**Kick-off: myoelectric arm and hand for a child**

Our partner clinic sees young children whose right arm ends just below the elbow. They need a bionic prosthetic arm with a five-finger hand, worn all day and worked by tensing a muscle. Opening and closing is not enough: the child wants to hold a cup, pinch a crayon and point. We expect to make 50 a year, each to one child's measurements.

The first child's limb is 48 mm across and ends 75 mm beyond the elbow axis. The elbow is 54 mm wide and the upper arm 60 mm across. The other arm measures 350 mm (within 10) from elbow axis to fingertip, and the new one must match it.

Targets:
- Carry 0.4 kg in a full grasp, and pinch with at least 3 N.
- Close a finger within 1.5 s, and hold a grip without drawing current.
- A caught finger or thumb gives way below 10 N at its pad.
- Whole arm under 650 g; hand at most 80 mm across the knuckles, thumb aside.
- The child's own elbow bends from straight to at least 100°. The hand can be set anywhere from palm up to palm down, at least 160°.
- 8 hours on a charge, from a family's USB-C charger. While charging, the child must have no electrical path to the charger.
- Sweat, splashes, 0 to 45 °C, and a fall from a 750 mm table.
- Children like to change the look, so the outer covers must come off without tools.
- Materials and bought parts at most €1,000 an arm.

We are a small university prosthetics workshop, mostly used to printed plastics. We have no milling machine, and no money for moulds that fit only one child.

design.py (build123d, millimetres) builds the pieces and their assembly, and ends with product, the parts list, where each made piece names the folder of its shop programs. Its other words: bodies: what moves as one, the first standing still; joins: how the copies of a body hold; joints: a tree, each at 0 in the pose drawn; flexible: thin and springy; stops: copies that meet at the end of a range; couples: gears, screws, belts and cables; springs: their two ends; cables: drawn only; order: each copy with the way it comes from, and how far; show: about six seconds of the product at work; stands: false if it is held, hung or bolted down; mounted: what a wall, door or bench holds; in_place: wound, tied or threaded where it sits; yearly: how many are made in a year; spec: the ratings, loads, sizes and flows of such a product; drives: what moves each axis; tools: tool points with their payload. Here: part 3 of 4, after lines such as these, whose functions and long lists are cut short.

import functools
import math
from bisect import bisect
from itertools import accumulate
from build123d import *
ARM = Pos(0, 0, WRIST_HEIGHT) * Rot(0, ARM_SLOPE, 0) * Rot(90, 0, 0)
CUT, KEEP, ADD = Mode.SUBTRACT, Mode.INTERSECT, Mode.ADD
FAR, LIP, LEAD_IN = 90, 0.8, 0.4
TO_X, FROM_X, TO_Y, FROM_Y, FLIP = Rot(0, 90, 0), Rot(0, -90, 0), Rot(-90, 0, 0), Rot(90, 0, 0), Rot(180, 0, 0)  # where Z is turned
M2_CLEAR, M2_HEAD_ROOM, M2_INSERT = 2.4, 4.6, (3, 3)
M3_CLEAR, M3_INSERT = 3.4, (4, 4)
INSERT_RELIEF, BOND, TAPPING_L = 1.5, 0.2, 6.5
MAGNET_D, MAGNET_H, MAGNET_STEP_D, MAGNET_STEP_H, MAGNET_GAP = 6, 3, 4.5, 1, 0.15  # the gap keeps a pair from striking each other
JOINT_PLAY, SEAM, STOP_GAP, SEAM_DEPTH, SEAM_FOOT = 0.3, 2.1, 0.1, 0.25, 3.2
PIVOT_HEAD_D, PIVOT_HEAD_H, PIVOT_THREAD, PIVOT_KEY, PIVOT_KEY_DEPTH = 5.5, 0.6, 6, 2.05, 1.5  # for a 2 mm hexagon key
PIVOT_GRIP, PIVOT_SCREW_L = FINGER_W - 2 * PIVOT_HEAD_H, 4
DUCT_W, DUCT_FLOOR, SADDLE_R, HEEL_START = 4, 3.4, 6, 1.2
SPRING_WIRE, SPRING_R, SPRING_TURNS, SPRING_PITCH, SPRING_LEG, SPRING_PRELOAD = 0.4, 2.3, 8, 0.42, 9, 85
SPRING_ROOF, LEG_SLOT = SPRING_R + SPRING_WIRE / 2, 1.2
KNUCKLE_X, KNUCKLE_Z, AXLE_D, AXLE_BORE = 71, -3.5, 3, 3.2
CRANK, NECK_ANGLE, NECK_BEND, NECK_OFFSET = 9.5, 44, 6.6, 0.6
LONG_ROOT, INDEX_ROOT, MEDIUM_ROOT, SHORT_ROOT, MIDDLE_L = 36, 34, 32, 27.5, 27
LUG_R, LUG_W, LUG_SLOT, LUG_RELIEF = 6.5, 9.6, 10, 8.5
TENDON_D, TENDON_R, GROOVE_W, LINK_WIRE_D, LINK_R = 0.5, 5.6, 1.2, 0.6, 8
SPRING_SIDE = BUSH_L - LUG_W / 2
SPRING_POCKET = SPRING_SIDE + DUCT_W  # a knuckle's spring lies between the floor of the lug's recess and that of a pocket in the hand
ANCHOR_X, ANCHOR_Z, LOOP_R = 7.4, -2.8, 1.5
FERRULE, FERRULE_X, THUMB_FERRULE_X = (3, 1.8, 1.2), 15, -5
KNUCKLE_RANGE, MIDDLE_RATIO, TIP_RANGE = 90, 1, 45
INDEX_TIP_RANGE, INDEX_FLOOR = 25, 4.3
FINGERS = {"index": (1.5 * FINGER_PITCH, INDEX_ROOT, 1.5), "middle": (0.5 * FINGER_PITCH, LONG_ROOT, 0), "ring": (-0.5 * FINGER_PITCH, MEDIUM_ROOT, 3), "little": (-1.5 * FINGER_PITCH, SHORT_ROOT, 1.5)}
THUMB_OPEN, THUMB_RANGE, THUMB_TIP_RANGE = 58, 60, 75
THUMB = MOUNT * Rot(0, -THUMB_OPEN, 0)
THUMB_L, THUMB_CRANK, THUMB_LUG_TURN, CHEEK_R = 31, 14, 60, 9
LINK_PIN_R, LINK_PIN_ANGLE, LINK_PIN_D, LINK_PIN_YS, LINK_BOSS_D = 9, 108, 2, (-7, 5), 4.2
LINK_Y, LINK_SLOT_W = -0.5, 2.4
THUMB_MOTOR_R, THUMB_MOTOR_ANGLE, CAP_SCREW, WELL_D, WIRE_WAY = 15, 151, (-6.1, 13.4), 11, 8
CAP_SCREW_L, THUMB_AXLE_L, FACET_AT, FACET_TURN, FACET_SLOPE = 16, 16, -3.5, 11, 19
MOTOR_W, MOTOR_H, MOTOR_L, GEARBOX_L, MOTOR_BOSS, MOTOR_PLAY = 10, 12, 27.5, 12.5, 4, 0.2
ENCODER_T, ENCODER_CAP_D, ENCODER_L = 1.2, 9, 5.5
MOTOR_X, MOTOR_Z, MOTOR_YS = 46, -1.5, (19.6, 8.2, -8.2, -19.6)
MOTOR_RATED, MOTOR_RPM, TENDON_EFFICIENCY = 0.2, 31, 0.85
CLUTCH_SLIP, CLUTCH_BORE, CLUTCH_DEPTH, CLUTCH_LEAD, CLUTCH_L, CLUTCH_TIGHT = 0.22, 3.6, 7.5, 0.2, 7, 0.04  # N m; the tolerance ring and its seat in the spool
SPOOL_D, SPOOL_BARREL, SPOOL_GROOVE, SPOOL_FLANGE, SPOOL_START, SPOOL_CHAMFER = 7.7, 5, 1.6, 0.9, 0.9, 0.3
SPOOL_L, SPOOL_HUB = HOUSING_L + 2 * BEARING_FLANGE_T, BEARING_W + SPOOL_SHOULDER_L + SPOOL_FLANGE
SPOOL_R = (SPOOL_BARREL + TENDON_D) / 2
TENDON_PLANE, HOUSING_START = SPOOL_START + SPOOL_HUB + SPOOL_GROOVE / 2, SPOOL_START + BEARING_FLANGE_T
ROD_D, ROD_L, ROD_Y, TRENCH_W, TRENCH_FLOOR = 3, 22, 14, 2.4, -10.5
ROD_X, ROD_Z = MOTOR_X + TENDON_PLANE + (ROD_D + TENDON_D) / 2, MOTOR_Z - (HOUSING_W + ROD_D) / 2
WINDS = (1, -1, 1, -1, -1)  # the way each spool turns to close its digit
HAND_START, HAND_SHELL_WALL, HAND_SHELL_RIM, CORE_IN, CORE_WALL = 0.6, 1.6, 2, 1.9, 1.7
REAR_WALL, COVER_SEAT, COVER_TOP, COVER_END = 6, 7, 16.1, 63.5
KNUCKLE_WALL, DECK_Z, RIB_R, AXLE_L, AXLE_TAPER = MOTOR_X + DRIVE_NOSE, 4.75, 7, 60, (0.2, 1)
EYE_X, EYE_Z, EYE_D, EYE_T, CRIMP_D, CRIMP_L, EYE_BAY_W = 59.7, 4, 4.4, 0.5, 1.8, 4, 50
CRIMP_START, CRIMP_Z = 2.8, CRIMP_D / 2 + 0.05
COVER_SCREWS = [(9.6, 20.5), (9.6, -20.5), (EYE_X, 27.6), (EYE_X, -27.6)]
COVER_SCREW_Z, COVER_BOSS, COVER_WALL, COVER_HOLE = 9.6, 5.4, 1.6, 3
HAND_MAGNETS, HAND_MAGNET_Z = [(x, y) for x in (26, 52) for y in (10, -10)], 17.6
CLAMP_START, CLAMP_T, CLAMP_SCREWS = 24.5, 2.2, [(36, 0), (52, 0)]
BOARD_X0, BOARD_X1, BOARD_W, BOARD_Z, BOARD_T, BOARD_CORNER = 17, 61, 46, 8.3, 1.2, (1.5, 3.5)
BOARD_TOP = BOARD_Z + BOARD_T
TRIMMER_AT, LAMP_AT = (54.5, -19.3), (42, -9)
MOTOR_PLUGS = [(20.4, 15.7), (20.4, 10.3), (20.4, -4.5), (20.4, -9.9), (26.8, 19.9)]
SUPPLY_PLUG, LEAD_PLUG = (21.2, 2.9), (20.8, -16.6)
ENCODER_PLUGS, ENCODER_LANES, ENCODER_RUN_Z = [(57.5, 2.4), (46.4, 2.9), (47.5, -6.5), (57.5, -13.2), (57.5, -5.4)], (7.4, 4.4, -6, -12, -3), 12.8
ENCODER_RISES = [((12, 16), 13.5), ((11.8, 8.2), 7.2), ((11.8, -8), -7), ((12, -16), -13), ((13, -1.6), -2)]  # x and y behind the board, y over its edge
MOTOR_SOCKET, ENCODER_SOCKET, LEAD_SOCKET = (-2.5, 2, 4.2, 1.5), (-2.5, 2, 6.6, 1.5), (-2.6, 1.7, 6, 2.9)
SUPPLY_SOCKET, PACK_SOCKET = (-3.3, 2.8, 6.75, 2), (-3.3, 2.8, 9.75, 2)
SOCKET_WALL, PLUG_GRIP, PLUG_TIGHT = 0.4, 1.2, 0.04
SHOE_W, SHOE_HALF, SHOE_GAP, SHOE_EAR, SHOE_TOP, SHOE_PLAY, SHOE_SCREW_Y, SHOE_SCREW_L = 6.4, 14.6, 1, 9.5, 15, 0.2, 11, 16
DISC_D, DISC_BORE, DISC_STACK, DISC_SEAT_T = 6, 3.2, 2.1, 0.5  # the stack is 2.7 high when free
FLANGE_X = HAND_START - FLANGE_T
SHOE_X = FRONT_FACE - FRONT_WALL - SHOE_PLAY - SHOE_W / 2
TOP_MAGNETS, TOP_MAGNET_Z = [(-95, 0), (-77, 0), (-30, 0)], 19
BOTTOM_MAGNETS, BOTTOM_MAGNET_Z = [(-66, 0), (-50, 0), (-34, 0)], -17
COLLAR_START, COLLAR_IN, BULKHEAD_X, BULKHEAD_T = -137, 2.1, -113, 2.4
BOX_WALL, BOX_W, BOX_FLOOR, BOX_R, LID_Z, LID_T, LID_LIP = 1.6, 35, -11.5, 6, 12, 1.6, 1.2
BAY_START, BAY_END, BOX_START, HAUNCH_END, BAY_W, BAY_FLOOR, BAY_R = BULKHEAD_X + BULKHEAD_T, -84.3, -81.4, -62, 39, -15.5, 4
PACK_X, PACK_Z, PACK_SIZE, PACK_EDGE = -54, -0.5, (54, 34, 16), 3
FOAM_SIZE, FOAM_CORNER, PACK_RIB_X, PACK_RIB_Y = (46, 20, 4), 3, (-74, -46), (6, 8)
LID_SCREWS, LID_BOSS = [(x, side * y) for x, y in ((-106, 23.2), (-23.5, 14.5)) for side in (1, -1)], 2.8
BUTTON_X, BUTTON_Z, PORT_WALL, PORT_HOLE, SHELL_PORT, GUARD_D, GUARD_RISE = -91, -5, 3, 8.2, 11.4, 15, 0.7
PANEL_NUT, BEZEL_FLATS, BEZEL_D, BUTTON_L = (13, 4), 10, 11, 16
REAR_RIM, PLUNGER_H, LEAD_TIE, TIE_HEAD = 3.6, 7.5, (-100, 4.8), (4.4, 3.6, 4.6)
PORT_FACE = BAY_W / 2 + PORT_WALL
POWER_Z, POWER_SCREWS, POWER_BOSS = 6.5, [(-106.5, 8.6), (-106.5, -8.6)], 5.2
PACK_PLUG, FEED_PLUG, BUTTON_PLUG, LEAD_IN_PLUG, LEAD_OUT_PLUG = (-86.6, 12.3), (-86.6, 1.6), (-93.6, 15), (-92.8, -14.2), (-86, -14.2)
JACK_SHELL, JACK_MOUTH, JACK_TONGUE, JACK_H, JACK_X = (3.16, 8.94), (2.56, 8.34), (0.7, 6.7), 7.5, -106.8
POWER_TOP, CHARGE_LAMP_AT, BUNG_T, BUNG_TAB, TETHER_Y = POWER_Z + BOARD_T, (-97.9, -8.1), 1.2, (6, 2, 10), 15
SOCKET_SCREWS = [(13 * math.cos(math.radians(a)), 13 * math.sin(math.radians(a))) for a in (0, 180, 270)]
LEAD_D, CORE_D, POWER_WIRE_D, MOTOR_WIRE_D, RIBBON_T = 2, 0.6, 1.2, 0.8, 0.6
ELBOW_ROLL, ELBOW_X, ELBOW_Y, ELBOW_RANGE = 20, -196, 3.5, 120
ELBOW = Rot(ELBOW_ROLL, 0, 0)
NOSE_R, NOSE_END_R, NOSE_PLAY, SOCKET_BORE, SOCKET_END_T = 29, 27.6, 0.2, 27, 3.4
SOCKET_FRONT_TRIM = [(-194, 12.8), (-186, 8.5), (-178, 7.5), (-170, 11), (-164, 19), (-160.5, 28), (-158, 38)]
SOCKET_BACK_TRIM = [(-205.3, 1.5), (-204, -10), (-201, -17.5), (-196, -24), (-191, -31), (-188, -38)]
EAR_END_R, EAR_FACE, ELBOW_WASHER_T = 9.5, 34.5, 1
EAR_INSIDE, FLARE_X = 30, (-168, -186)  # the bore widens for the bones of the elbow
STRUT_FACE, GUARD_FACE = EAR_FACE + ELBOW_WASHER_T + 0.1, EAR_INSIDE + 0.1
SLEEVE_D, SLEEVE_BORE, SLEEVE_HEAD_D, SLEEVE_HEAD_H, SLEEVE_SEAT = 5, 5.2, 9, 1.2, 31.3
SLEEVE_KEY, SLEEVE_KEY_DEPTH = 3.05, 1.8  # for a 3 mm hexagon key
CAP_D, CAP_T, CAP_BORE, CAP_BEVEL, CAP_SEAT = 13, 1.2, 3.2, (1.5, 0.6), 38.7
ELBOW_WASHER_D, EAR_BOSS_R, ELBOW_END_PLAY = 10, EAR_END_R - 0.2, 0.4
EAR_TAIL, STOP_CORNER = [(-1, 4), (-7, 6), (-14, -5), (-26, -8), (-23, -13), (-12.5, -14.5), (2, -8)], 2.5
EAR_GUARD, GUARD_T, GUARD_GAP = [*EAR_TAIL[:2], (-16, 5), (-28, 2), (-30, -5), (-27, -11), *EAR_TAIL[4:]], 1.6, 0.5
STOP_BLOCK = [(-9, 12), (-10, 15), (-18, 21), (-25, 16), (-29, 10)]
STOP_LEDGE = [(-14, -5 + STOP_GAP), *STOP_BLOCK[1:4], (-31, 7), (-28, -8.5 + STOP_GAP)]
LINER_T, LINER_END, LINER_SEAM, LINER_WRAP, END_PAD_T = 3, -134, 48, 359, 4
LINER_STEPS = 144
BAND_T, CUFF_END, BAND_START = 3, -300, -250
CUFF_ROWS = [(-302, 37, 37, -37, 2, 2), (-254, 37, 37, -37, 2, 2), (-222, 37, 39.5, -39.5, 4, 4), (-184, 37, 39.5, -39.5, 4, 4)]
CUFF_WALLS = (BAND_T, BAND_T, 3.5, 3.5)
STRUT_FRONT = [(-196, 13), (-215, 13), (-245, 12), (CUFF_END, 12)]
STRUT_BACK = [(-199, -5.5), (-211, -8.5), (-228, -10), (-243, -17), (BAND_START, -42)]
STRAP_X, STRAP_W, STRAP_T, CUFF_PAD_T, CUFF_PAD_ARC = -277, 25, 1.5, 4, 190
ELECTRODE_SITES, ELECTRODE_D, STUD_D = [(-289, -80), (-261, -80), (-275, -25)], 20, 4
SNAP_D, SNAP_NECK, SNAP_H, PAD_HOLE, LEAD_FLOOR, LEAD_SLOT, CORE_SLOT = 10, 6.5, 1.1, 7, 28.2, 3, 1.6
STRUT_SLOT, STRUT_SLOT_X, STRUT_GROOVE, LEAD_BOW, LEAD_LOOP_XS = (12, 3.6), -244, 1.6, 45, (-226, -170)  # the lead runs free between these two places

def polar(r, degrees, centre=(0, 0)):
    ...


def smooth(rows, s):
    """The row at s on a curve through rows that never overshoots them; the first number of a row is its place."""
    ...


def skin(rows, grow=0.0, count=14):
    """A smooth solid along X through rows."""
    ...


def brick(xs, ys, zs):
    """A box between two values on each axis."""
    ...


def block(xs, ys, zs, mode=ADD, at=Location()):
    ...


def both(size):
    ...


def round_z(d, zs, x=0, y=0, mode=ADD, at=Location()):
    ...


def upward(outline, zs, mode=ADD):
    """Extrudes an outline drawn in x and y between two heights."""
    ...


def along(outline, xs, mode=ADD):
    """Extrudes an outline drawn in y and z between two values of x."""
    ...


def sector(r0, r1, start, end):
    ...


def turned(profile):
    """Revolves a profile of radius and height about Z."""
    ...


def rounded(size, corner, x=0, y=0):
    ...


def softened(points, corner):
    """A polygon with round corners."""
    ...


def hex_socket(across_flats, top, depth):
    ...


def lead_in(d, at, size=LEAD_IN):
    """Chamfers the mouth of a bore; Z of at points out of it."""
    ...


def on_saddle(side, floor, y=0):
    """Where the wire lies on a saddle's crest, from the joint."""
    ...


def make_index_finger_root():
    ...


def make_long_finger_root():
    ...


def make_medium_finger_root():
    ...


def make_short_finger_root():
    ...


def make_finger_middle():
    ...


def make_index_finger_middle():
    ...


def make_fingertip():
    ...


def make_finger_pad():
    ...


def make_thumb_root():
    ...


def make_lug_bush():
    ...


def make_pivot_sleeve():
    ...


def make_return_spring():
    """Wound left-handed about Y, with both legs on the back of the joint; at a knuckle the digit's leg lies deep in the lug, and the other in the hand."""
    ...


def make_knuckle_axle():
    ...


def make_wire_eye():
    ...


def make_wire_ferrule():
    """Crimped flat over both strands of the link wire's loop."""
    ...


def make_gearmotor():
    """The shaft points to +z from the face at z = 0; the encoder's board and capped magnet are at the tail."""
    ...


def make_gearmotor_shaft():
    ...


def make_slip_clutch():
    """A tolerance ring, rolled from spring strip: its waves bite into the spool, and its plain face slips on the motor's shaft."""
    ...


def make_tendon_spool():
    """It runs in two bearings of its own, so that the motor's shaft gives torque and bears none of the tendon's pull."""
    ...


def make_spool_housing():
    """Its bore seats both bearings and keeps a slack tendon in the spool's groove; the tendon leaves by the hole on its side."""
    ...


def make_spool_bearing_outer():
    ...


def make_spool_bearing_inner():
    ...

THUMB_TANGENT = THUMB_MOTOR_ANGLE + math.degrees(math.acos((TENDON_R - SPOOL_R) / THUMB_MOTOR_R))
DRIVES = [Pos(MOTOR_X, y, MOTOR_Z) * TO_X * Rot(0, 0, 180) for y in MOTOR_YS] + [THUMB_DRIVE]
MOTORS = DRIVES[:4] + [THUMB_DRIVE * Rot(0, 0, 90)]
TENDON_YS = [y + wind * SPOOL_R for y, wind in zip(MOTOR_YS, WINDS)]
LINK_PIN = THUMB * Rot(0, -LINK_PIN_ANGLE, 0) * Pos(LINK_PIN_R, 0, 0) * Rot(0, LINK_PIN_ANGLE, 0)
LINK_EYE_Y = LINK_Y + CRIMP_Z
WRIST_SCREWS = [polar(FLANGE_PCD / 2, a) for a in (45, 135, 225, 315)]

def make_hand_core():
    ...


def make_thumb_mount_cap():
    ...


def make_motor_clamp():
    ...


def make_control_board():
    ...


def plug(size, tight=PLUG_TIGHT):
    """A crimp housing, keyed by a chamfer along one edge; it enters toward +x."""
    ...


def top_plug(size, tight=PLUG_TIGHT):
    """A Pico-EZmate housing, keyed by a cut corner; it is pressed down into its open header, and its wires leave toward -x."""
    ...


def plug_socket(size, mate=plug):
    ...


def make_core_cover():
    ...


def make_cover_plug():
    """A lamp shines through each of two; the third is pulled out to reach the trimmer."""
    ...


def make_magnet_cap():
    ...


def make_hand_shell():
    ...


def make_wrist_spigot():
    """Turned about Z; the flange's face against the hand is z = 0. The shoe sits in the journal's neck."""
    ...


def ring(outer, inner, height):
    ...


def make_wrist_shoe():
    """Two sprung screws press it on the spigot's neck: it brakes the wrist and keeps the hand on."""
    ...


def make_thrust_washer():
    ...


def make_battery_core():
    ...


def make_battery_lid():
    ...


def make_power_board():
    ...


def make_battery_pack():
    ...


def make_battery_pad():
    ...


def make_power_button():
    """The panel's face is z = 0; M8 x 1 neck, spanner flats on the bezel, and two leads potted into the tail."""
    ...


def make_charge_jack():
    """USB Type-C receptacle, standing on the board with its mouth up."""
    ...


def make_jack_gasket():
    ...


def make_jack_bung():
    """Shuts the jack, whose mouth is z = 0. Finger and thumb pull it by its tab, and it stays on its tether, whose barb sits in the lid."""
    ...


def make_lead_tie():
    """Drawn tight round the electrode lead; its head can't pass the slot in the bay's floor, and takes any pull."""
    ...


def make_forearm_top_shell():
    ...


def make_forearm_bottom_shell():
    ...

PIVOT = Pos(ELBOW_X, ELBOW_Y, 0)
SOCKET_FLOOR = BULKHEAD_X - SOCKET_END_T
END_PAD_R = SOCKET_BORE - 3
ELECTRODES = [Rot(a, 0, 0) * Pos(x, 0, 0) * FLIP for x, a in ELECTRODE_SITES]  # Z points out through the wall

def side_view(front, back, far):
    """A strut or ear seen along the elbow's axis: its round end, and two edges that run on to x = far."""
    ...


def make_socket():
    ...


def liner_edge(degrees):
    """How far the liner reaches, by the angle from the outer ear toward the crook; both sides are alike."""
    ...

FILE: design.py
def make_socket_liner():
    """Bonded in the round part of the bore only; the elbow spreads its two flaps into the wider ears, and over their guards."""
    slices = []
    for k in range(LINER_STEPS + 1):
        a = LINER_SEAM + LINER_WRAP * k / LINER_STEPS
        slices.append(Wire.make_polygon([(x, *polar(r, 90 - a)) for x, r in ((LINER_END + 5, SOCKET_BORE), (LINER_END + 5, SOCKET_BORE - LINER_T), (liner_edge(a), SOCKET_BORE - LINER_T), (liner_edge(a), SOCKET_BORE))]))
    with BuildPart() as liner:
        add(Solid.make_loft(slices))
        block((LINER_END, 0), both(FAR), both(FAR), CUT)
    return liner.part


def make_end_pad():
    with BuildPart() as pad:
        round_z(2 * END_PAD_R, (0, END_PAD_T))
    return pad.part


BAND_R = CUFF_ROWS[0][1]
PAD_R, STRAP_R = BAND_R - BAND_T, BAND_R - 0.4


def stop_block():
    """The ledge passes behind the ear's guard and lies on its tail; the block has the shape of the socket's rim, and its face toward the arm is bevelled."""
    with BuildPart() as stop:
        upward(softened(STOP_BLOCK, STOP_CORNER / 2), (EAR_INSIDE + JOINT_PLAY, STRUT_FACE))
        chamfer(stop.edges().group_by(Axis.Z)[0], 0.6)
        block(both(FAR), both(FAR), (GUARD_FACE + GUARD_T + GUARD_GAP, STRUT_FACE + 1))
        upward(softened(STOP_LEDGE, STOP_CORNER / 2), both(FAR), KEEP)
        upward(Rot(0, 0, ELBOW_RANGE + 0.3) * Pos(-ELBOW_X, -ELBOW_Y) * side_view(SOCKET_FRONT_TRIM, SOCKET_BACK_TRIM, COLLAR_START), both(FAR), CUT)
    return stop.part


def make_upper_cuff():
    with BuildPart() as cuff:
        add(skin(CUFF_ROWS, count=12))
        for side in (1, -1):  # the strap's loops, and its seat all round
            block((STRAP_X - STRAP_W / 2 - 3, STRAP_X + STRAP_W / 2 + 3), both(9), (side * PAD_R, side * (STRAP_R + STRAP_T + 2.2)))
        add(Pos(STRAP_X - STRAP_W / 2 - 0.5, 0, 0) * Rot(0, 90, 0) * ring(2 * (STRAP_R + STRAP_T + 0.4), 2 * STRAP_R, STRAP_W + 1), mode=CUT)
        add(skin([(x, half - BAND_T, top - wall, wall - top, n, m) for (x, half, top, _, n, m), wall in zip(CUFF_ROWS, CUFF_WALLS)], count=12), mode=CUT)
        upward(side_view(STRUT_FRONT, STRUT_BACK, CUFF_END - 0.5) + PIVOT * softened(STOP_LEDGE, STOP_CORNER / 2), both(FAR), KEEP)
        add([stop := PIVOT * stop_block(), stop.mirror(Plane.XY)])
        for side in (1, -1):
            round_z(2 * EAR_BOSS_R, (side * STRUT_FACE, side * (STRUT_FACE + 2)), at=PIVOT)
            round_z(CAP_D + 0.4, (side * CAP_SEAT, side * FAR), mode=CUT, at=PIVOT)
        round_z(SLEEVE_BORE, both(FAR), mode=CUT, at=PIVOT)
        for side in (Location(), FLIP):
            lead_in(SLEEVE_BORE, PIVOT * side * Pos(0, 0, -STRUT_FACE), 0.3)
        # a seat for each electrode's snap, and grooves under the pad for their cores; the lead's plug passes the inner strut's slot, and the lead is bedded outside with silicone
        for at, (x, a) in zip(ELECTRODES, ELECTRODE_SITES):
            round_z(SNAP_D + BOND, (0, PAD_R + SNAP_H), mode=CUT, at=at)
            along(sector(PAD_R - 1, PAD_R + SNAP_H - 0.1, 270 + a, 270), (x - CORE_SLOT / 2, x + CORE_SLOT / 2), CUT)
        block((ELECTRODE_SITES[0][0] - CORE_SLOT / 2, STRUT_SLOT_X), both(LEAD_SLOT), (0, -PAD_R - SNAP_H), CUT)
        upward(rounded(STRUT_SLOT, 1, STRUT_SLOT_X), (0, -FAR), CUT)
        add(brick((STRUT_SLOT_X, LEAD_LOOP_XS[0] + 8), both(LEAD_D + 0.6), (0, -FAR)) - skin(CUFF_ROWS, -STRUT_GROOVE, count=12), mode=CUT)
    return cuff.part

CUFF_PAD_X = (CUFF_END + 0.5, BAND_START)


def make_cuff_pad():
    with BuildPart() as pad:
        along(sector(PAD_R - CUFF_PAD_T, PAD_R, 180 - CUFF_PAD_ARC / 2, 180 + CUFF_PAD_ARC / 2), CUFF_PAD_X)
        for at in ELECTRODES:
            round_z(PAD_HOLE, (0, FAR), mode=CUT, at=at)
    return pad.part


def make_cuff_strap():
    with BuildPart() as strap:
        add(ring(2 * (STRAP_R + STRAP_T), 2 * STRAP_R, STRAP_W))
        upward(sector(STRAP_R + STRAP_T - 0.1, STRAP_R + 2 * STRAP_T, 200, 250), (0, STRAP_W))  # the hook end laps over
    return strap.part


def make_electrode_snap():
    """Its flange is bonded in the cuff's seat, under the pad; z = 0 is the pad's inner face."""
    stud, top = STUD_D / 2, CUFF_PAD_T + SNAP_H
    with BuildPart() as snap:
        turned([(stud, 0), (SNAP_NECK / 2, 0), (SNAP_NECK / 2, CUFF_PAD_T), (SNAP_D / 2, CUFF_PAD_T), (SNAP_D / 2, top - 0.3), (SNAP_D / 2 - 0.3, top), (0, top), (0, 3.6), (stud + 0.1, 3.6), (stud + 0.1, 1.2), (stud - 0.3, 0.8), (stud - 0.3, 0.3)])
    return snap.part


def make_electrode():
    """Its soft disc lies between the skin and the pad, and its stud stands in the pad's hole."""
    stud, r = STUD_D / 2, PAD_R - CUFF_PAD_T
    with BuildPart() as electrode:
        along(Pos(0, -r) * sector(r - 1.2, r, 45, 135), both(ELECTRODE_D + 2))
        round_z(ELECTRODE_D, both(ELECTRODE_D), mode=KEEP)
        turned([(0, -0.5), (stud - 0.35, -0.5), (stud - 0.35, 0.85), (stud, 1.25), (stud, 2.6), (stud - 0.6, 3.3), (0, 3.3)])
    return electrode.part


SLEEVE_L = CAP_SEAT + ELBOW_END_PLAY - SLEEVE_SEAT


def make_elbow_sleeve():
    r, head = SLEEVE_D / 2, SLEEVE_HEAD_D / 2
    with BuildPart() as sleeve:
        turned([(1.5, -SLEEVE_HEAD_H), (head, -SLEEVE_HEAD_H), (head, 0), (r, 0), (r, SLEEVE_L - 0.3), (r - 0.3, SLEEVE_L), (1.5, SLEEVE_L)])
        hex_socket(SLEEVE_KEY, -SLEEVE_HEAD_H, -SLEEVE_KEY_DEPTH)
    return sleeve.part


def make_elbow_cap():
    with BuildPart() as cap:
        turned([(CAP_BORE / 2, 0), (CAP_D / 2, 0), (CAP_D / 2, CAP_T - CAP_BEVEL[1]), (CAP_D / 2 - CAP_BEVEL[0], CAP_T), (CAP_BORE / 2, CAP_T)])
    return cap.part


# ---------------------------------------------------------------- standard parts

def pan_screw(d, length, head, height, point=0.2):
    with BuildPart() as screw:
        turned([(0, height), (head * 0.3, height), (head / 2, height * 0.45), (head / 2, 0), (d / 2, 0), (d / 2, point - length), (max(d / 2 - point, 0.2), -length), (0, -length)])
        for turn in (0, 90):
            block(both(head * 0.5), both(d * 0.22), (height * 0.4, height), CUT, Rot(0, 0, turn))
    return screw.part


def sunk_screw(d, length):
    with BuildPart() as screw:
        turned([(0, 0), (1.12 * d, 0), (d / 2, -0.62 * d), (d / 2, 0.1 * d - length), (0.4 * d, -length), (0, -length)])
        hex_socket(0.65 * d, 0, 0.5 * d)
    return screw.part


def make_pivot_screw():
    """M2, with a wafer head."""
    head = PIVOT_HEAD_D / 2
    with BuildPart() as screw:
        turned([(0, PIVOT_HEAD_H), (head - 0.3, PIVOT_HEAD_H), (head, PIVOT_HEAD_H - 0.3), (head, 0), (1, 0), (1, 0.2 - PIVOT_SCREW_L), (0.8, -PIVOT_SCREW_L), (0, -PIVOT_SCREW_L)])
        hex_socket(1.3, PIVOT_HEAD_H, 0.5)
    return screw.part


def make_elbow_screw():
    with BuildPart() as screw:
        turned([(0, 1.65), (1.3, 1.65), (2.2, 1.1), (2.85, 0.3), (2.85, 0), (1.5, 0), (1.5, -7.7), (1.2, -8), (0, -8)])
        hex_socket(2, 1.65, 1.1)
    return screw.part


def make_shoe_screw():
    with BuildPart() as screw:
        turned([(0, 3), (2.45, 3), (2.75, 2.7), (2.75, 0), (1.5, 0), (1.5, 0.35 - SHOE_SCREW_L), (1.15, -SHOE_SCREW_L), (0, -SHOE_SCREW_L)])
        hex_socket(2.5, 3, 1.5)
    return screw.part


def thin_nut(d, across_flats, height):
    with BuildPart() as nut:
        with BuildSketch():
            RegularPolygon(across_flats / 2, 6, major_radius=False)
            Circle(d / 2, mode=CUT)
        extrude(amount=height)
    return nut.part


def dowel(d, length):
    with BuildPart() as pin:
        round_z(d, (0, length))
        chamfer(pin.edges().filter_by(GeomType.CIRCLE), d / 10)
    return pin.part


def insert(d, size):
    with BuildPart() as part:
        round_z(size[0], (0, -size[1]))
        round_z(d, (0, -size[1]), mode=CUT)
    return part.part


def make_magnet():
    """The small face is z = 0."""
    with BuildPart() as magnet:
        round_z(MAGNET_D, (MAGNET_STEP_H, MAGNET_H))
        chamfer(magnet.edges().filter_by(GeomType.CIRCLE), 0.15)
        round_z(MAGNET_STEP_D, (0, MAGNET_STEP_H))
    return magnet.part


# ---------------------------------------------------------------- places, in the arm's axes

def link_slope(bend):
    """Degrees by which the thumb's link wire rises from its pin to the saddle, with the thumb so far bent."""
    x, _, z = on_saddle(-1, DUCT_FLOOR)
    run = Vector(THUMB_L + x, THUMB_CRANK + z).rotate(Axis.Z, -bend) - Vector(polar(LINK_PIN_R, LINK_PIN_ANGLE))
    return math.degrees(math.atan2(run.Y, run.X))


DIGITS = [*FINGERS, "thumb"]
FLOORS = [INDEX_FLOOR] + [DUCT_FLOOR] * 4
TIP_RATIOS = [INDEX_TIP_RANGE / KNUCKLE_RANGE] + [TIP_RANGE / KNUCKLE_RANGE] * 3 + [THUMB_TIP_RANGE / THUMB_RANGE]
POSE = [bend for *_, bend in FINGERS.values()] + [0]
KNUCKLES = [Pos(KNUCKLE_X, y, KNUCKLE_Z) for y, *_ in FINGERS.values()] + [THUMB]
ROOTS = [at * Rot(0, bend, 0) for at, bend in zip(KNUCKLES, POSE)]
MIDDLES = [at * Pos(length, 0, CRANK) * Rot(0, bend * MIDDLE_RATIO, 0) for at, (_, length, bend) in zip(ROOTS, FINGERS.values())]
TIPS = [at * Pos(MIDDLE_L, 0, 0) * Rot(0, bend * ratio, 0) for at, bend, ratio in zip(MIDDLES, POSE, TIP_RATIOS)] + [THUMB * Pos(THUMB_L, 0, THUMB_CRANK)]
PIVOTS = MIDDLES + TIPS[:4] + [TIPS[4] * Rot(0, 0, 180)]
LUG_SPRING_Y = (SPRING_SIDE + SPRING_POCKET) / 2
SPRINGS = ([at * Pos(0, LUG_SPRING_Y, 0) * Rot(0, bend / 2 - turn, 0) for at, bend, turn in zip(KNUCKLES, POSE, (0, 0, 0, 0, THUMB_LUG_TURN))]
           + [at * Rot(0, -bend * MIDDLE_RATIO / 2, 0) for at, bend in zip(MIDDLES, POSE)] + [at * Rot(0, -bend * ratio / 2, 0) for at, bend, ratio in zip(TIPS, POSE, TIP_RATIOS)])
SPOOLS = [at * Pos(0, 0, SPOOL_START) for at in DRIVES]
BEARINGS = [at * end for at in SPOOLS for end in (Location(), Pos(0, 0, SPOOL_L) * FLIP)]
EYES = [Pos(EYE_X, y, EYE_Z) for y, *_ in FINGERS.values()] + [LINK_PIN * Rot(0, -link_slope(0), 0) * Pos(0, LINK_EYE_Y, 0) * FROM_Y]
FERRULES = [at * Pos(FERRULE_X, 0, FERRULE[2] / 2 - floor) for at, floor in zip(MIDDLES, FLOORS)] + [TIPS[4] * Pos(on_saddle(-1, DUCT_FLOOR, LINK_Y)) * Rot(0, -link_slope(0), 0) * Pos(THUMB_FERRULE_X, 0, 0)]
TIE_AT = Pos(*LEAD_TIE, BAY_FLOOR + TIE_HEAD[2] / 2)
ELBOW_SIDES = [ELBOW * PIVOT, ELBOW * PIVOT * FLIP]
MOTOR_SOCKETS, SUPPLY_AT, LEAD_AT = [Pos(*at, BOARD_TOP) for at in MOTOR_PLUGS], Pos(*SUPPLY_PLUG, BOARD_TOP), Pos(*LEAD_PLUG, BOARD_TOP)
ENCODER_SOCKETS = [Pos(*at, BOARD_TOP) for at in ENCODER_PLUGS]
PACK_AT, FEED_AT, LEAD_OUT_AT = (Pos(*at, POWER_TOP) * Rot(0, 0, 180) for at in (PACK_PLUG, FEED_PLUG, LEAD_OUT_PLUG))
SWITCH_AT, LEAD_IN_AT = (Pos(*at, POWER_TOP) for at in (BUTTON_PLUG, LEAD_IN_PLUG))
BUTTON_AT, JACK_AT = Pos(BUTTON_X, PORT_FACE, BUTTON_Z) * TO_Y, Pos(JACK_X, 0, POWER_TOP)
COVER_PLUGS = [Pos(*TRIMMER_AT, COVER_TOP), Pos(*LAMP_AT, COVER_TOP), Pos(*CHARGE_LAMP_AT, LID_Z + LID_T)]
SHOE_SEATS = [Pos(SHOE_X, side * SHOE_SCREW_Y, 0) for side in (1, -1)]
SKIN_SITES = [ELBOW * at * Pos(0, 0, PAD_R - CUFF_PAD_T) for at in ELECTRODES]
M3_INSERTS = [Pos(BULKHEAD_X, y, z) * FROM_X for y, z in SOCKET_SCREWS] + SHOE_SEATS
MAGNET_SEATS = [Pos(x, y, HAND_MAGNET_Z) for x, y in HAND_MAGNETS] + [Pos(x, y, TOP_MAGNET_Z) for x, y in TOP_MAGNETS] + [Pos(x, y, BOTTOM_MAGNET_Z) * FLIP for x, y in BOTTOM_MAGNETS]
M2_INSERTS = ([Pos(x, y, COVER_SEAT) for x, y in COVER_SCREWS] + [Pos(HAND_START, y, z) * FROM_X for y, z in WRIST_SCREWS]
              + [THUMB * Pos(CAP_SCREW[0], -LUG_SLOT / 2, CAP_SCREW[1]) * TO_Y] + [Pos(x, y, LID_Z) for x, y in LID_SCREWS])

if __name__ == "__main__":
    middle, tip, pad, pivot_screw, clutch = make_finger_middle(), make_fingertip(), make_finger_pad(), make_pivot_screw(), make_slip_clutch()
    bush, sleeve, spring, eye = make_lug_bush(), make_pivot_sleeve(), make_return_spring(), make_wire_eye()
    ferrule, tie = make_wire_ferrule(), make_lead_tie()
    motor, shaft, spool, housing = make_gearmotor(), make_gearmotor_shaft(), make_tendon_spool(), make_spool_housing()
    outer_ring, inner_ring, rod, cover_plug = make_spool_bearing_outer(), make_spool_bearing_inner(), dowel(ROD_D, ROD_L), make_cover_plug()
    disc_seat, disc_stack, shoe_screw = ring(DISC_D, DISC_BORE, DISC_SEAT_T), ring(DISC_D, DISC_BORE, DISC_STACK), make_shoe_screw()
    magnet, magnet_cap, snap, electrode = make_magnet(), make_magnet_cap(), make_electrode_snap(), make_electrode()
    elbow_sleeve, elbow_cap, elbow_screw, elbow_washer = make_elbow_sleeve(), make_elbow_cap(), make_elbow_screw(), ring(ELBOW_WASHER_D, 5.3, ELBOW_WASHER_T)
    m2x4, m2x6, m2x16 = pan_screw(2, 4, 4, 1.6), pan_screw(2, 6, 4, 1.6), pan_screw(2, CAP_SCREW_L, 4, 1.6)
    short_tapping, long_tapping, m2_sunk, m3_sunk = pan_screw(2.2, TAPPING_L, 4.2, 1.8, 1.7), pan_screw(2.2, 9.5, 4.2, 1.8, 1.7), sunk_screw(2, 6), sunk_screw(3, 8)
    motor_socket, encoder_socket, supply_socket, lead_socket = plug_socket(MOTOR_SOCKET, top_plug), plug_socket(ENCODER_SOCKET, top_plug), plug_socket(SUPPLY_SOCKET), plug_socket(LEAD_SOCKET)
    motor_plug, encoder_plug, supply_plug, lead_plug = top_plug(MOTOR_SOCKET), top_plug(ENCODER_SOCKET), plug(SUPPLY_SOCKET), plug(LEAD_SOCKET)
    m2_insert, m3_insert, port_nut = insert(2, M2_INSERT), insert(3, M3_INSERT), thin_nut(8, *PANEL_NUT)
    assembly = Compound(children=[
        ARM * ELBOW * make_upper_cuff(),  # Upper cuff-1
        ARM * ELBOW * make_cuff_pad(),  # Cuff pad-1
        ARM * ELBOW * Pos(STRAP_X - STRAP_W / 2, 0, 0) * TO_X * Rot(0, 0, -130) * make_cuff_strap(),  # Cuff strap-1
        *[ARM * at * Pos(0, 0, SLEEVE_SEAT) * elbow_sleeve for at in ELBOW_SIDES],  # Elbow sleeve
        *[ARM * at * Pos(0, 0, EAR_FACE) * elbow_washer for at in ELBOW_SIDES],  # Elbow washer
        *[ARM * at * Pos(0, 0, SLEEVE_SEAT + SLEEVE_L) * elbow_cap for at in ELBOW_SIDES],  # Elbow cap
        *[ARM * at * Pos(0, 0, SLEEVE_SEAT + SLEEVE_L + CAP_T) * elbow_screw for at in ELBOW_SIDES],  # Elbow screw
        ARM * ELBOW * make_socket(),  # Socket-1
        ARM * ELBOW * make_socket_liner(),  # Socket liner-1
        *[ARM * at * snap for at in SKIN_SITES],  # Electrode snap
        *[ARM * at * electrode for at in SKIN_SITES],  # Electrode
        ARM * Pos(SOCKET_FLOOR, 0, 0) * FROM_X * make_end_pad(),  # End pad-1
        *[ARM * Pos(SOCKET_FLOOR + 0.1, y, z) * FROM_X * m3_sunk for y, z in SOCKET_SCREWS],  # Socket screw
        *[ARM * at * m3_insert for at in M3_INSERTS],  # M3 insert
        ARM * make_battery_core(),  # Battery core-1
        ARM * Pos(PACK_X, 0, BOX_FLOOR) * make_battery_pad(),  # Battery pad-1
        ARM * Pos(PACK_X, 0, PACK_Z) * make_battery_pack(),  # Battery pack-1
        ARM * Pos(0, 0, POWER_Z) * make_power_board(),  # Power board-1
        *[ARM * Pos(x, y, POWER_TOP) * short_tapping for x, y in POWER_SCREWS],  # Power board screw
        ARM * PACK_AT * plug_socket(PACK_SOCKET),  # Pack socket-1
        ARM * PACK_AT * plug(PACK_SOCKET),  # Pack plug-1
        ARM * SWITCH_AT * motor_socket,  # Stop socket-1
        ARM * SWITCH_AT * motor_plug,  # Stop plug-1
        ARM * JACK_AT * make_charge_jack(),  # Charge jack-1
        ARM * JACK_AT * make_jack_gasket(),  # Jack gasket-1
        ARM * JACK_AT * Pos(0, 0, JACK_H) * make_jack_bung(),  # Jack bung-1
        ARM * BUTTON_AT * make_power_button(),  # Power stop button-1
        ARM * BUTTON_AT * Pos(0, 0, -PORT_WALL) * FLIP * Rot(0, 0, 30) * port_nut,  # Panel nut-1
        ARM * TIE_AT * tie,  # Lead tie-1
        ARM * make_battery_lid(),  # Battery lid-1
        *[ARM * Pos(x, y, LID_Z + LID_T) * m2x6 for x, y in LID_SCREWS],  # Lid screw
        ARM * make_forearm_top_shell(),  # Forearm top shell-1
        ARM * make_forearm_bottom_shell(),  # Forearm bottom shell-1
        ARM * Pos(HAND_START, 0, 0) * FROM_X * make_wrist_spigot(),  # Wrist spigot-1
        ARM * Pos(FLANGE_X, 0, 0) * FROM_X * make_thrust_washer(),  # Thrust washer-1
        ARM * Pos(SHOE_X, 0, 0) * make_wrist_shoe(),  # Wrist shoe-1
        *[ARM * at * Pos(0, 0, SHOE_EAR) * disc_seat for at in SHOE_SEATS],  # Shoe washer
        *[ARM * at * Pos(0, 0, SHOE_EAR + DISC_SEAT_T) * disc_stack for at in SHOE_SEATS],  # Shoe spring
        *[ARM * at * Pos(0, 0, SHOE_EAR + DISC_SEAT_T + DISC_STACK) * shoe_screw for at in SHOE_SEATS],  # Shoe screw
        *[ARM * Pos(FLANGE_X + 0.11, y, z) * FROM_X * m2_sunk for y, z in WRIST_SCREWS],  # Spigot screw
        ARM * make_hand_core(),  # Hand core-1
        *[ARM * at * m2_insert for at in M2_INSERTS],  # M2 insert
        *[ARM * Pos(ROD_X, y - ROD_L / 2, ROD_Z) * TO_Y * rod for y in (ROD_Y, -ROD_Y)],  # Tendon guide rod
        *[ARM * at * motor for at in MOTORS],  # Gearmotor
        *[ARM * at * shaft for at in DRIVES],  # Gearmotor shaft
        *[ARM * at * Pos(0, 0, CLUTCH_DEPTH - CLUTCH_L) * clutch for at in SPOOLS],  # Slip clutch
        *[ARM * at * spool for at in SPOOLS],  # Tendon spool
        *[ARM * at * Pos(0, 0, HOUSING_START) * housing for at in DRIVES],  # Spool housing
        *[ARM * at * outer_ring for at in BEARINGS],  # Spool bearing outer
        *[ARM * at * inner_ring for at in BEARINGS],  # Spool bearing inner
        ARM * make_motor_clamp(),  # Motor clamp-1
        ARM * Pos(0, 0, BOARD_Z) * make_control_board(),  # Control board-1
        *[ARM * at * motor_socket for at in MOTOR_SOCKETS],  # Motor socket
        *[ARM * at * motor_plug for at in MOTOR_SOCKETS],  # Motor plug
        *[ARM * at * encoder_socket for at in ENCODER_SOCKETS],  # Encoder socket
        *[ARM * at * encoder_plug for at in ENCODER_SOCKETS],  # Encoder plug
        *[ARM * at * supply_socket for at in (SUPPLY_AT, FEED_AT)],  # Supply socket
        *[ARM * at * supply_plug for at in (SUPPLY_AT, FEED_AT)],  # Supply plug
        *[ARM * at * lead_socket for at in (LEAD_AT, LEAD_OUT_AT, LEAD_IN_AT)],  # Lead socket
        *[ARM * at * lead_plug for at in (LEAD_AT, LEAD_OUT_AT, LEAD_IN_AT)],  # Lead plug
        *[ARM * Pos(x, y, BOARD_TOP) * long_tapping for x, y in CLAMP_SCREWS],  # Board screw
        ARM * make_core_cover(),  # Core cover-1
        *[ARM * at * cover_plug for at in COVER_PLUGS],  # Cover plug
        *[ARM * Pos(x, y, COVER_SCREW_Z) * m2x6 for x, y in COVER_SCREWS],  # Cover screw
        ARM * make_hand_shell(),  # Hand shell-1
        *[ARM * at * FLIP * Pos(0, 0, MAGNET_GAP) * magnet for at in MAGNET_SEATS],  # Core magnet
        *[ARM * at * magnet for at in MAGNET_SEATS],  # Shell magnet
        *[ARM * at * magnet_cap for at in MAGNET_SEATS],  # Magnet cap
        ARM * Pos(KNUCKLE_X, 0, KNUCKLE_Z) * TO_Y * make_knuckle_axle(),  # Knuckle axle-1
        *[ARM * Pos(KNUCKLE_X, 0, KNUCKLE_Z) * side * Pos(0, 0, AXLE_L / 2) * m2x4 for side in (TO_Y, FROM_Y)],  # Axle screw
        ARM * ROOTS[0] * make_index_finger_root(),  # Index finger root-1
        ARM * ROOTS[2] * make_medium_finger_root(),  # Medium finger root-1
        ARM * ROOTS[1] * make_long_finger_root(),  # Long finger root-1
        ARM * ROOTS[3] * make_short_finger_root(),  # Short finger root-1
        ARM * THUMB * make_thumb_root(),  # Thumb root-1
        ARM * MIDDLES[0] * make_index_finger_middle(),  # Index finger middle-1
        *[ARM * at * middle for at in MIDDLES[1:]],  # Finger middle
        *[ARM * at * tip for at in TIPS],  # Fingertip
        *[ARM * at * pad for at in TIPS],  # Finger pad
        *[ARM * at * Pos(0, -LUG_W / 2, 0) * TO_Y * bush for at in ROOTS],  # Lug bush
        *[ARM * at * spring for at in SPRINGS],  # Return spring
        *[ARM * at * Pos(0, PIVOT_GRIP / 2, 0) * FROM_Y * sleeve for at in PIVOTS],  # Pivot sleeve
        *[ARM * at * Pos(0, -PIVOT_GRIP / 2, 0) * FROM_Y * pivot_screw for at in PIVOTS],  # Pivot screw
        *[ARM * at * Pos(ANCHOR_X, 0, ANCHOR_Z - LINK_WIRE_D) * FLIP * short_tapping for at in TIPS],  # Wire clamp screw
        *[ARM * at * ferrule for at in FERRULES],  # Wire ferrule
        *[ARM * at * eye for at in EYES],  # Wire eye
        *[ARM * at * Pos(0, 0, EYE_T) * short_tapping for at in EYES[:4]],  # Eye screw
        ARM * THUMB * Pos(0, -THUMB_AXLE_L / 2, 0) * TO_Y * dowel(AXLE_D, THUMB_AXLE_L),  # Thumb axle-1
        ARM * LINK_PIN * Pos(0, LINK_PIN_YS[0], 0) * TO_Y * dowel(LINK_PIN_D, LINK_PIN_YS[1] - LINK_PIN_YS[0]),  # Link pin-1
        ARM * make_thumb_mount_cap(),  # Thumb mount cap-1
        ARM * THUMB * Pos(CAP_SCREW[0], CAP_SCREW_L - LUG_SLOT / 2 - M2_INSERT[1], CAP_SCREW[1]) * TO_Y * m2x16,  # Cap screw-1
    ])


# ---------------------------------------------------------------- the product

def spot(x=0, y=0, z=0, at=Location()):
    return [round(v, 3) for v in (ARM * at * Pos(x, y, z)).position]


def way(x=0, y=0, z=0, at=Location()):
    return [round(b - a, 5) for a, b in zip((ARM * at).position, (ARM * at * Pos(x, y, z)).position)]


def copies(name, *numbers):
    return [f"{name}-{n}" for n in numbers]


def put(names, x=0, y=0, z=0, at=Location()):
    """A step of the order: the copies come straight in from (x, y, z) away."""
    size = math.hypot(x, y, z)
    return {"put": [names] if isinstance(names, str) else names, "from": way(x / size, y / size, z / size, at), "travel": round(size, 1)}


def put_by(names, *moves):
    return {"put": [names] if isinstance(names, str) else names, "path": [way(*move) for move in moves]}


def made(name, material, finish, **more):
    return {name: {"folder": name.lower().replace(" ", "_"), "material": material, "finish": finish, **more}}


def connector(name, series, grams):
    return {f"{name} {half}": {"bought": f"connector {kind}, {series}", "material": "PA6", "finish": colour, "grams": grams} for half, kind, colour in (("socket", "header", "ivory plastic"), ("plug", "plug with crimp contacts", "white plastic"))}


def thread(male, d, pitch, start, end):
    return {"male": male, "d": d, "pitch": pitch, "from": start, "to": end}


def cable(d, finish, *points):
    """points: body, place, position and, where it matters, heading."""
    return {"d": d, "finish": finish, "through": [[body, spot(*p, at=at), *([way(*(Vector(h[0]).normalized()), at=at)] if h else [])] for body, at, p, *h in points]}


HERE = Location()
ROOT_NAMES = ["Index finger root-1", "Long finger root-1", "Medium finger root-1", "Short finger root-1", "Thumb root-1"]
MIDDLE_NAMES = ["Index finger middle-1", *copies("Finger middle", 1, 2, 3)]
BASE = [f"{digit} knuckle" for digit in DIGITS]
N20 = "N20 micro metal gear motor 6 V 1000:1, 31 rpm, 0.2 N m, round shaft, with Hall quadrature encoder and suppression capacitor"
MF85 = "flanged ball bearing MF85ZZ 5 x 8 x 2.5, stainless"
GREY, SILVER, PEARL, PURPLE = "#b4b6b8 paint", "#bdb7ba plastic", "#e4d3dd paint", "#7550bb plastic"
SPOOL_RATIO = TENDON_R / SPOOL_R


def around(body, at, r, angles, way_round=1):
    """Points of a cord that lies on a drum about Y."""
    return [(body, at, (polar(r, a)[0], 0, polar(r, a)[1]), (polar(1, a + 90 * way_round)[0], 0, polar(1, a + 90 * way_round)[1])) for a in angles]


def on_spool(k, leaves):
    """The tendon from its knot, three quarters of a turn round the barrel, to where it leaves."""
    z, body, turn = SPOOL_HUB + SPOOL_GROOVE / 2, f"{DIGITS[k]} spool", -WINDS[k]
    return [(body if n < 2 else "hand", SPOOLS[k], (*polar(SPOOL_R + 0.05, a), z), (*polar(1, a + 90 * turn), 0)) for n, a in enumerate(leaves - turn * 45 * back for back in (6, 5, 4, 3, 2, 1, 0))]


def tendon(k):
    """From the spool round the lug to its knot; a finger's turns under the guide rod on the way."""
    root, r = f"{DIGITS[k]} root", TENDON_R + 0.05
    lead = around("hand", Pos(ROD_X, TENDON_YS[k], ROD_Z), (ROD_D + TENDON_D) / 2 + 0.05, (180, 225, 270)) if k < 4 else around("hand", THUMB, r, (THUMB_TANGENT,))
    return cable(TENDON_D, "white", *on_spool(k, -90 * WINDS[k]), *lead, *around("hand", KNUCKLES[k], r, (270,)), *around(root, ROOTS[k], r, (365,)), (root, ROOTS[k], (TENDON_R, 0, 1.3)))


def to_tip(k, body, at):
    """Through the ferrule, across the last joint, round the clamp screw under its head, and back into the ferrule."""
    tip, z = f"{DIGITS[k]} tip", ANCHOR_Z - LINK_WIRE_D / 2
    out, back = ([*((body, FERRULES[k], (x, y, 0)) for x in both(FERRULE[0])), (body, at, on_saddle(-1, FLOORS[k], y))] for y in (LINK_WIRE_D / 2, -LINK_WIRE_D / 2))
    return [*out, *((tip, TIPS[k], (*polar(LOOP_R, a, (ANCHOR_X, 0)), z), (*polar(1, a - 90), 0)) for a in (90, 0, -90)), *back[::-1]]


def from_eye(k, body):
    return [(body, EYES[k], (x, 0, CRIMP_Z)) for x in (4.5, 3 + CRIMP_L)]


def link_wire(k):
    root, middle, length = f"{DIGITS[k]} root", f"{DIGITS[k]} middle", FINGERS[DIGITS[k]][1]
    return cable(LINK_WIRE_D, "stainless steel", *from_eye(k, "hand"), *around(root, ROOTS[k], LINK_R + 0.02, (86,), -1), (root, ROOTS[k] * Pos(length, 0, CRANK), on_saddle(-1, FLOORS[k])),
                 (middle, MIDDLES[k], on_saddle(1, FLOORS[k])), *to_tip(k, middle, MIDDLES[k] * Pos(MIDDLE_L, 0, 0)))


def thumb_link_wire():
    return cable(LINK_WIRE_D, "stainless steel", *from_eye(4, "thumb link"), *to_tip(4, "thumb root", TIPS[4]))


def at_plug(body, at, size, y, into=1):
    """Where a wire enters the back of its plug."""
    grip = 0 if size in (MOTOR_SOCKET, ENCODER_SOCKET) else PLUG_GRIP
    return body, at, (size[0] - grip, y, size[3] / 2 + 0.1), (into, 0, 0)


def from_motor(k, y):
    """Where a wire leaves the rim of an encoder's board; the thumb's go on up the well."""
    x, z = 5.3 - abs(y) / 6, -MOTOR_L - ENCODER_T
    return [("hand", MOTORS[k], (x, y, z), (0, 0, -1)), *([("hand", MOTORS[k], (x + 3.6, y, z - 4.2), (1, 0, -0.2))] if k == 4 else [])]

def motor_lead(k, pole):
    """pole: 1 for the red wire, -1 for the black."""
    y = MOTOR_PLUGS[k][1] + pole * 0.6
    if k < 4:
        rise = [("hand", HERE, (13.4, (MOTOR_YS[k] + 1.9 * pole + y) / 2, 7), (0, (y - MOTOR_YS[k]) / 7, 1))]
    else:
        rise = [("hand", HERE, (12 + pole * 0.6, 2.8 - pole * 0.6, -3.5)), ("hand", HERE, (9.5, 10 + pole * 0.6, 5.5)), ("hand", HERE, (14.5, y - 3.2, 12), (1, 0.6, 0.1))]
    return cable(MOTOR_WIRE_D, "red" if pole > 0 else "black", *from_motor(k, (-1.9 if k < 4 else 1.9) * pole), *rise, at_plug("hand", MOTOR_SOCKETS[k], MOTOR_SOCKET, pole * 0.6))


def encoder_lead(k):
    """A flat cable of four cores: up behind the board, forward over its parts, and down to the plug."""
    x, lane = ENCODER_PLUGS[k][0], ENCODER_LANES[k]
    behind, over = ENCODER_RISES[k]
    well = [((14.5, 0, -4), (0, 0, 1))] if k == 4 else []
    run = [*well, ((*behind, 8.5), (0, (over - behind[1]) / 8, 1)), ((17.5, over, ENCODER_RUN_Z + 0.4), (1, (lane - over) / 20, 0)), ((33, lane, ENCODER_RUN_Z), (1, 0, 0)), ((x - 9, lane, ENCODER_RUN_Z), (1, 0, 0))]
    return cable(RIBBON_T, "grey", *from_motor(k, 0), *(("hand", HERE, *point) for point in run), at_plug("hand", ENCODER_SOCKETS[k], ENCODER_SOCKET, 0))


def through_wrist(y, z):
    """From over the pack's front end down and through the spigot's bore."""
    over = PACK_Z + PACK_SIZE[2] / 2 + 2.4
    return [("forearm", HERE, (PACK_X + 23.5, y, over), (1, 0, 0)), ("forearm", HERE, (-24.2, y, (over + z) / 2), (1, 0, -1.6)), ("forearm", HERE, (-17.5, y, z), (1, 0, 0)), ("hand", HERE, (2, y, z), (1, 0, 0))]


def supply_wires():
    """The pack's plus, cell tap, thermistor and minus, taped along its top; the button's two leads; and the pair that feeds the hand, with half a twist over the pack."""
    top = PACK_Z + PACK_SIZE[2] / 2
    pack = [cable(POWER_WIRE_D, colour, ("forearm", HERE, (PACK_X + 25, PACK_PLUG[1] - y, top), (-1, 0, 0.6)), ("forearm", HERE, (PACK_X + 18, PACK_PLUG[1] - y, top + 1.2), (-1, 0, 0)), at_plug("forearm", PACK_AT, PACK_SOCKET, y))
            for y, colour in ((2.25, "red"), (0.75, "white"), (-0.75, "yellow"), (-2.25, "black"))]
    button = [cable(MOTOR_WIRE_D, "orange", ("forearm", BUTTON_AT, (pole * 1.2, 0, -BUTTON_L), (0, 0, -1)), ("forearm", HERE, (BUTTON_X - 4.5, 2 - pole * 1.2, -3), (-1, 0, 0.3)),
                    ("forearm", HERE, (BUTTON_X - 9.5 - pole * 0.8, 8, -0.5), (0, 1, 0)), ("forearm", HERE, (BUTTON_X - 10.3, BUTTON_PLUG[1] - 0.8 + pole * 0.6, 4.5), (0, 0.2, 1)), at_plug("forearm", SWITCH_AT, MOTOR_SOCKET, pole * 0.6)) for pole in (1, -1)]
    feed = [cable(POWER_WIRE_D, colour, at_plug("forearm", FEED_AT, SUPPLY_SOCKET, pole * 0.75, -1), ("forearm", HERE, (PACK_X, FEED_PLUG[1], (top + LID_Z) / 2 - pole * 0.75)),
                  *through_wrist(*bore), ("hand", HERE, (9.5, SUPPLY_PLUG[1] + pole * 0.8 - 0.8, 6)), at_plug("hand", SUPPLY_AT, SUPPLY_SOCKET, pole * 0.75))
            for pole, colour, bore in ((1, "red", (1.6, 2.2)), (-1, "black", (0.2, 2.8)))]
    return [*pack, *button, *feed]


def electrode_leads():
    """Three cores from the snaps join a shielded lead in the strut's slot. It bows out over the elbow's axis, where bending asks no length of it, and ends at the power board; a second lead goes on through the wrist."""
    r, joint = PAD_R + 0.5, STRUT_SLOT_X - STRUT_SLOT[0] / 2 + 1.5
    cores = [cable(CORE_D, "grey", ("cuff", ELBOW * Rot(a, 0, 0), (x, SNAP_D / 2, -r + 0.2), (0, 1, 0.2)), *(("cuff", ELBOW * Rot(b, 0, 0), (x, 0, -r), (0, 1, 0)) for b in (*range(a + 25, -12, 15), math.degrees((y - 2.2) / r))),
                   ("cuff", ELBOW, (x + 2.2, y, -r), (1, 0, 0)), ("cuff", ELBOW, (joint, y, -r - 0.3), (1, 0, -0.1))) for (x, a), y in zip(ELECTRODE_SITES, (0.6, -0.6, 0))]
    strut = [("cuff", ELBOW, (x, 0, STRUT_GROOVE - LEAD_D / 2 - 0.15 - smooth(CUFF_ROWS, x)[2]), (1, 0, -0.12)) for x in (STRUT_SLOT_X + STRUT_SLOT[0] / 2, LEAD_LOOP_XS[0])]
    loop = [("cuff", ELBOW, (joint, 0, -r - 0.5), (1, 0, -0.2)), *strut, ("cuff", ELBOW * PIVOT, (0, 0, -LEAD_BOW)), ("forearm", ELBOW, (LEAD_LOOP_XS[1], 0, -EAR_FACE - 0.5), (1, 0, 0.55))]
    bed, over = LEAD_FLOOR + LEAD_D / 2 + 0.05, PACK_Z + PACK_SIZE[2] / 2 + 1.8
    in_socket = cable(LEAD_D, "grey", *loop, ("forearm", ELBOW, (LEAD_LOOP_XS[1] + 16, 0, -bed), (1, 0, 0)), ("forearm", ELBOW, (BAY_START - 1, 0, -bed), (1, 0, 0)), ("forearm", ELBOW, (LEAD_TIE[0] - 3.4, 0, 3.4 - bed), (1, 0, 1)),
                      *(("forearm", TIE_AT, (0, 0, z), (0, 0, 1)) for z in (-1.3, 1.3)), ("forearm", HERE, (-100.8, -1.7, -5.4), (-0.15, -1, 0)),
                      ("forearm", HERE, (-101.6, -6.5, -5.2), (-0.2, -1, 0.1)), ("forearm", HERE, (-103.3, -13.8, 2.5), (0, -0.1, 1)), at_plug("forearm", LEAD_IN_AT, LEAD_SOCKET, 0))
    to_hand = cable(LEAD_D, "grey", at_plug("forearm", LEAD_OUT_AT, LEAD_SOCKET, 0, -1), ("forearm", HERE, (PACK_RIB_X[1] - 7, LEAD_OUT_PLUG[1], over), (1, 0, 0)), *through_wrist(-1.7, 1.9),
                    ("hand", HERE, (9.5, -9.25, 6.5), (-0.1, -0.85, 0.52)), at_plug("hand", LEAD_AT, LEAD_SOCKET, 0))
    return [*cores, in_socket, to_hand]


def tip_steps(k):
    n = k + 1
    return {"group": f"{DIGITS[k]} fingertip", "steps": [{"put": [f"Fingertip-{n}"]}, {"put": [f"Finger pad-{n}"], "in_place": "poured"}, put(f"Wire clamp screw-{n}", z=-10, at=TIPS[k])]}


def pivot_steps(n, spring, piece, at):
    """The tongue ducks under the fork's bridge."""
    duck = -0.4 if n < 5 else 0.4
    return [put(f"Return spring-{spring}", x=22, at=at), put_by(piece, (2.4, 0, duck, at), (18, 0, 0, at)), put(f"Pivot sleeve-{n}", y=14, at=PIVOTS[n - 1]), put(f"Pivot screw-{n}", y=-8, at=PIVOTS[n - 1])]


def digit_steps(k):
    n = k + 1
    inner = [*pivot_steps(n, 5 + n, MIDDLE_NAMES[k], SPRINGS[5 + k]), put(f"Wire ferrule-{n}", x=22, at=MIDDLES[k])] if k < 4 else [put("Wire ferrule-5", x=-28, at=FERRULES[4]), put("Wire eye-5", x=-12, at=EYES[4])]
    return {"group": f"{DIGITS[k]} digit", "steps": [{"put": [ROOT_NAMES[k]]}, put(f"Lug bush-{n}", y=-14, at=ROOTS[k]), put(f"Return spring-{n}", y=12, at=ROOTS[k]), *inner, *pivot_steps(4 + n, 9 + n, f"@{DIGITS[k]} fingertip", SPRINGS[9 + k])]}


def bearing(n):
    return [f"Spool bearing outer-{n}", f"Spool bearing inner-{n}"]


def drive_steps(k):
    """The tendon is knotted through the spool's flange and led out of the housing before the second bearing shuts the knot in.

    The shaft goes into the clutch with 150 N; a fork under its gear, in the open gearbox, backs it meanwhile.
    """
    n, at = k + 1, DRIVES[k]
    return {"group": f"{DIGITS[k]} drive", "steps": [{"put": [f"Spool housing-{n}"]}, put(bearing(2 * n - 1), z=-6, at=at), put(f"Tendon spool-{n}", z=14, at=at), put(bearing(2 * n), z=6, at=at),
                                                     put(f"Slip clutch-{n}", z=-10, at=at), put([f"Gearmotor-{n}", f"Gearmotor shaft-{n}"], z=-14, at=at)]}


def shell_steps(name, numbers, z):
    return {"group": name.lower(), "steps": [{"put": [f"{name}-1"]}, put(copies("Shell magnet", *numbers), z=z), put(copies("Magnet cap", *numbers), z=z)]}


def plug_step(name, toward=1):
    """toward: 1 for a plug that is pushed in toward the fingertips."""
    return put_by(name, (-toward * (5.4 if name.startswith(("Supply", "Pack")) else 3.5), 0, 0), (0, 0, 20))


def leg_tips(n, first, second):
    half = SPRING_TURNS * SPRING_PITCH / 2
    return {"copy": f"Return spring-{n}", "from": [first, spot(-SPRING_LEG, half, SPRING_ROOF - SPRING_WIRE / 2, SPRINGS[n - 1])], "to": [second, spot(SPRING_LEG, -half, SPRING_ROOF - SPRING_WIRE / 2, SPRINGS[n - 1])]}


def hinge(name, on, moves, at, axis=(0, 1, 0), **more):
    return {"name": name, "type": "hinge", "on": on, "moves": moves, "at": spot(at=at), "axis": way(*axis, at=at), **more}


def travel(k, ratio=1.0):
    return [-POSE[k] * ratio, ((KNUCKLE_RANGE if k < 4 else THUMB_RANGE) - POSE[k]) * ratio]


def grip(index, middle, ring_finger, little, thumb):
    return dict(zip(BASE, (index, middle, ring_finger, little, thumb)))


BEFORE_TIP = [f"{digit} middle" for digit in FINGERS] + ["thumb root"]
LINK_SWING = round(link_slope(0) - link_slope(THUMB_RANGE))
KNUCKLE_GAIN = SPOOL_RATIO * TENDON_EFFICIENCY
BOARD_LEADS = [*((name, n) for name in ("Encoder", "Motor") for n in range(1, 6)), ("Supply", 1), ("Lead", 1)]
POWER_LEADS = [("Stop", 1), ("Lead", 3), ("Lead", 2), ("Supply", 2), ("Pack", 1)]
BOARD_SOCKETS, BOARD_PLUGS, POWER_SOCKETS, POWER_PLUGS = ([f"{name} {half}-{n}" for name, n in leads] for leads in (BOARD_LEADS, POWER_LEADS) for half in ("socket", "plug"))
SHOE_COPIES = [f"Shoe {what}-{n}" for what in ("washer", "spring", "screw") for n in (1, 2)]
ELBOW_COPIES = [f"Elbow {what}-{n}" for what in ("sleeve", "washer", "cap", "screw") for n in (1, 2)]

product = {
    "name": "Myoelectric prosthetic arm and five-finger hand for a child",
    "yearly": 50,
    "pieces": {
        **made("Upper cuff", "ABS", GREY), **made("Cuff pad", "foam", "black foam"), **made("Socket", "ABS", GREY), **made("Socket liner", "foam", "black foam"), **made("End pad", "foam", "black foam"),
        **made("Elbow sleeve", "stainless steel 303", "stainless steel", threads=[thread(False, 3, 0.5, [0, 0, SLEEVE_L], [0, 0, SLEEVE_KEY_DEPTH - SLEEVE_HEAD_H])]), **made("Elbow cap", "stainless steel 303", "stainless steel"),
        **made("Battery core", "ABS", PURPLE), **made("Battery lid", "ABS", PURPLE), **made("Battery pad", "foam", "black foam"), **made("Jack gasket", "foam", "black foam"),
        **made("Forearm top shell", "ABS", PEARL), **made("Forearm bottom shell", "ABS", PEARL), **made("Hand shell", "ABS", PEARL), **made("Magnet cap", "ABS", "white plastic"),
        **made("Wrist spigot", "aluminium 6061-T6", "aluminium"), **made("Wrist shoe", "ABS", PURPLE), **made("Thrust washer", "acetal (POM)", "black plastic"),
        **made("Hand core", "ABS", GREY), **made("Thumb mount cap", "ABS", GREY), **made("Core cover", "ABS", "#b4b6b8 plastic"), **made("Motor clamp", "ABS", "#b4b6b8 plastic"),
        **made("Control board", "FR4", "green"), **made("Power board", "FR4", "green"),
        **made("Tendon spool", "aluminium 6061-T6", "aluminium"), **made("Spool housing", "aluminium 6061-T6", "aluminium"),
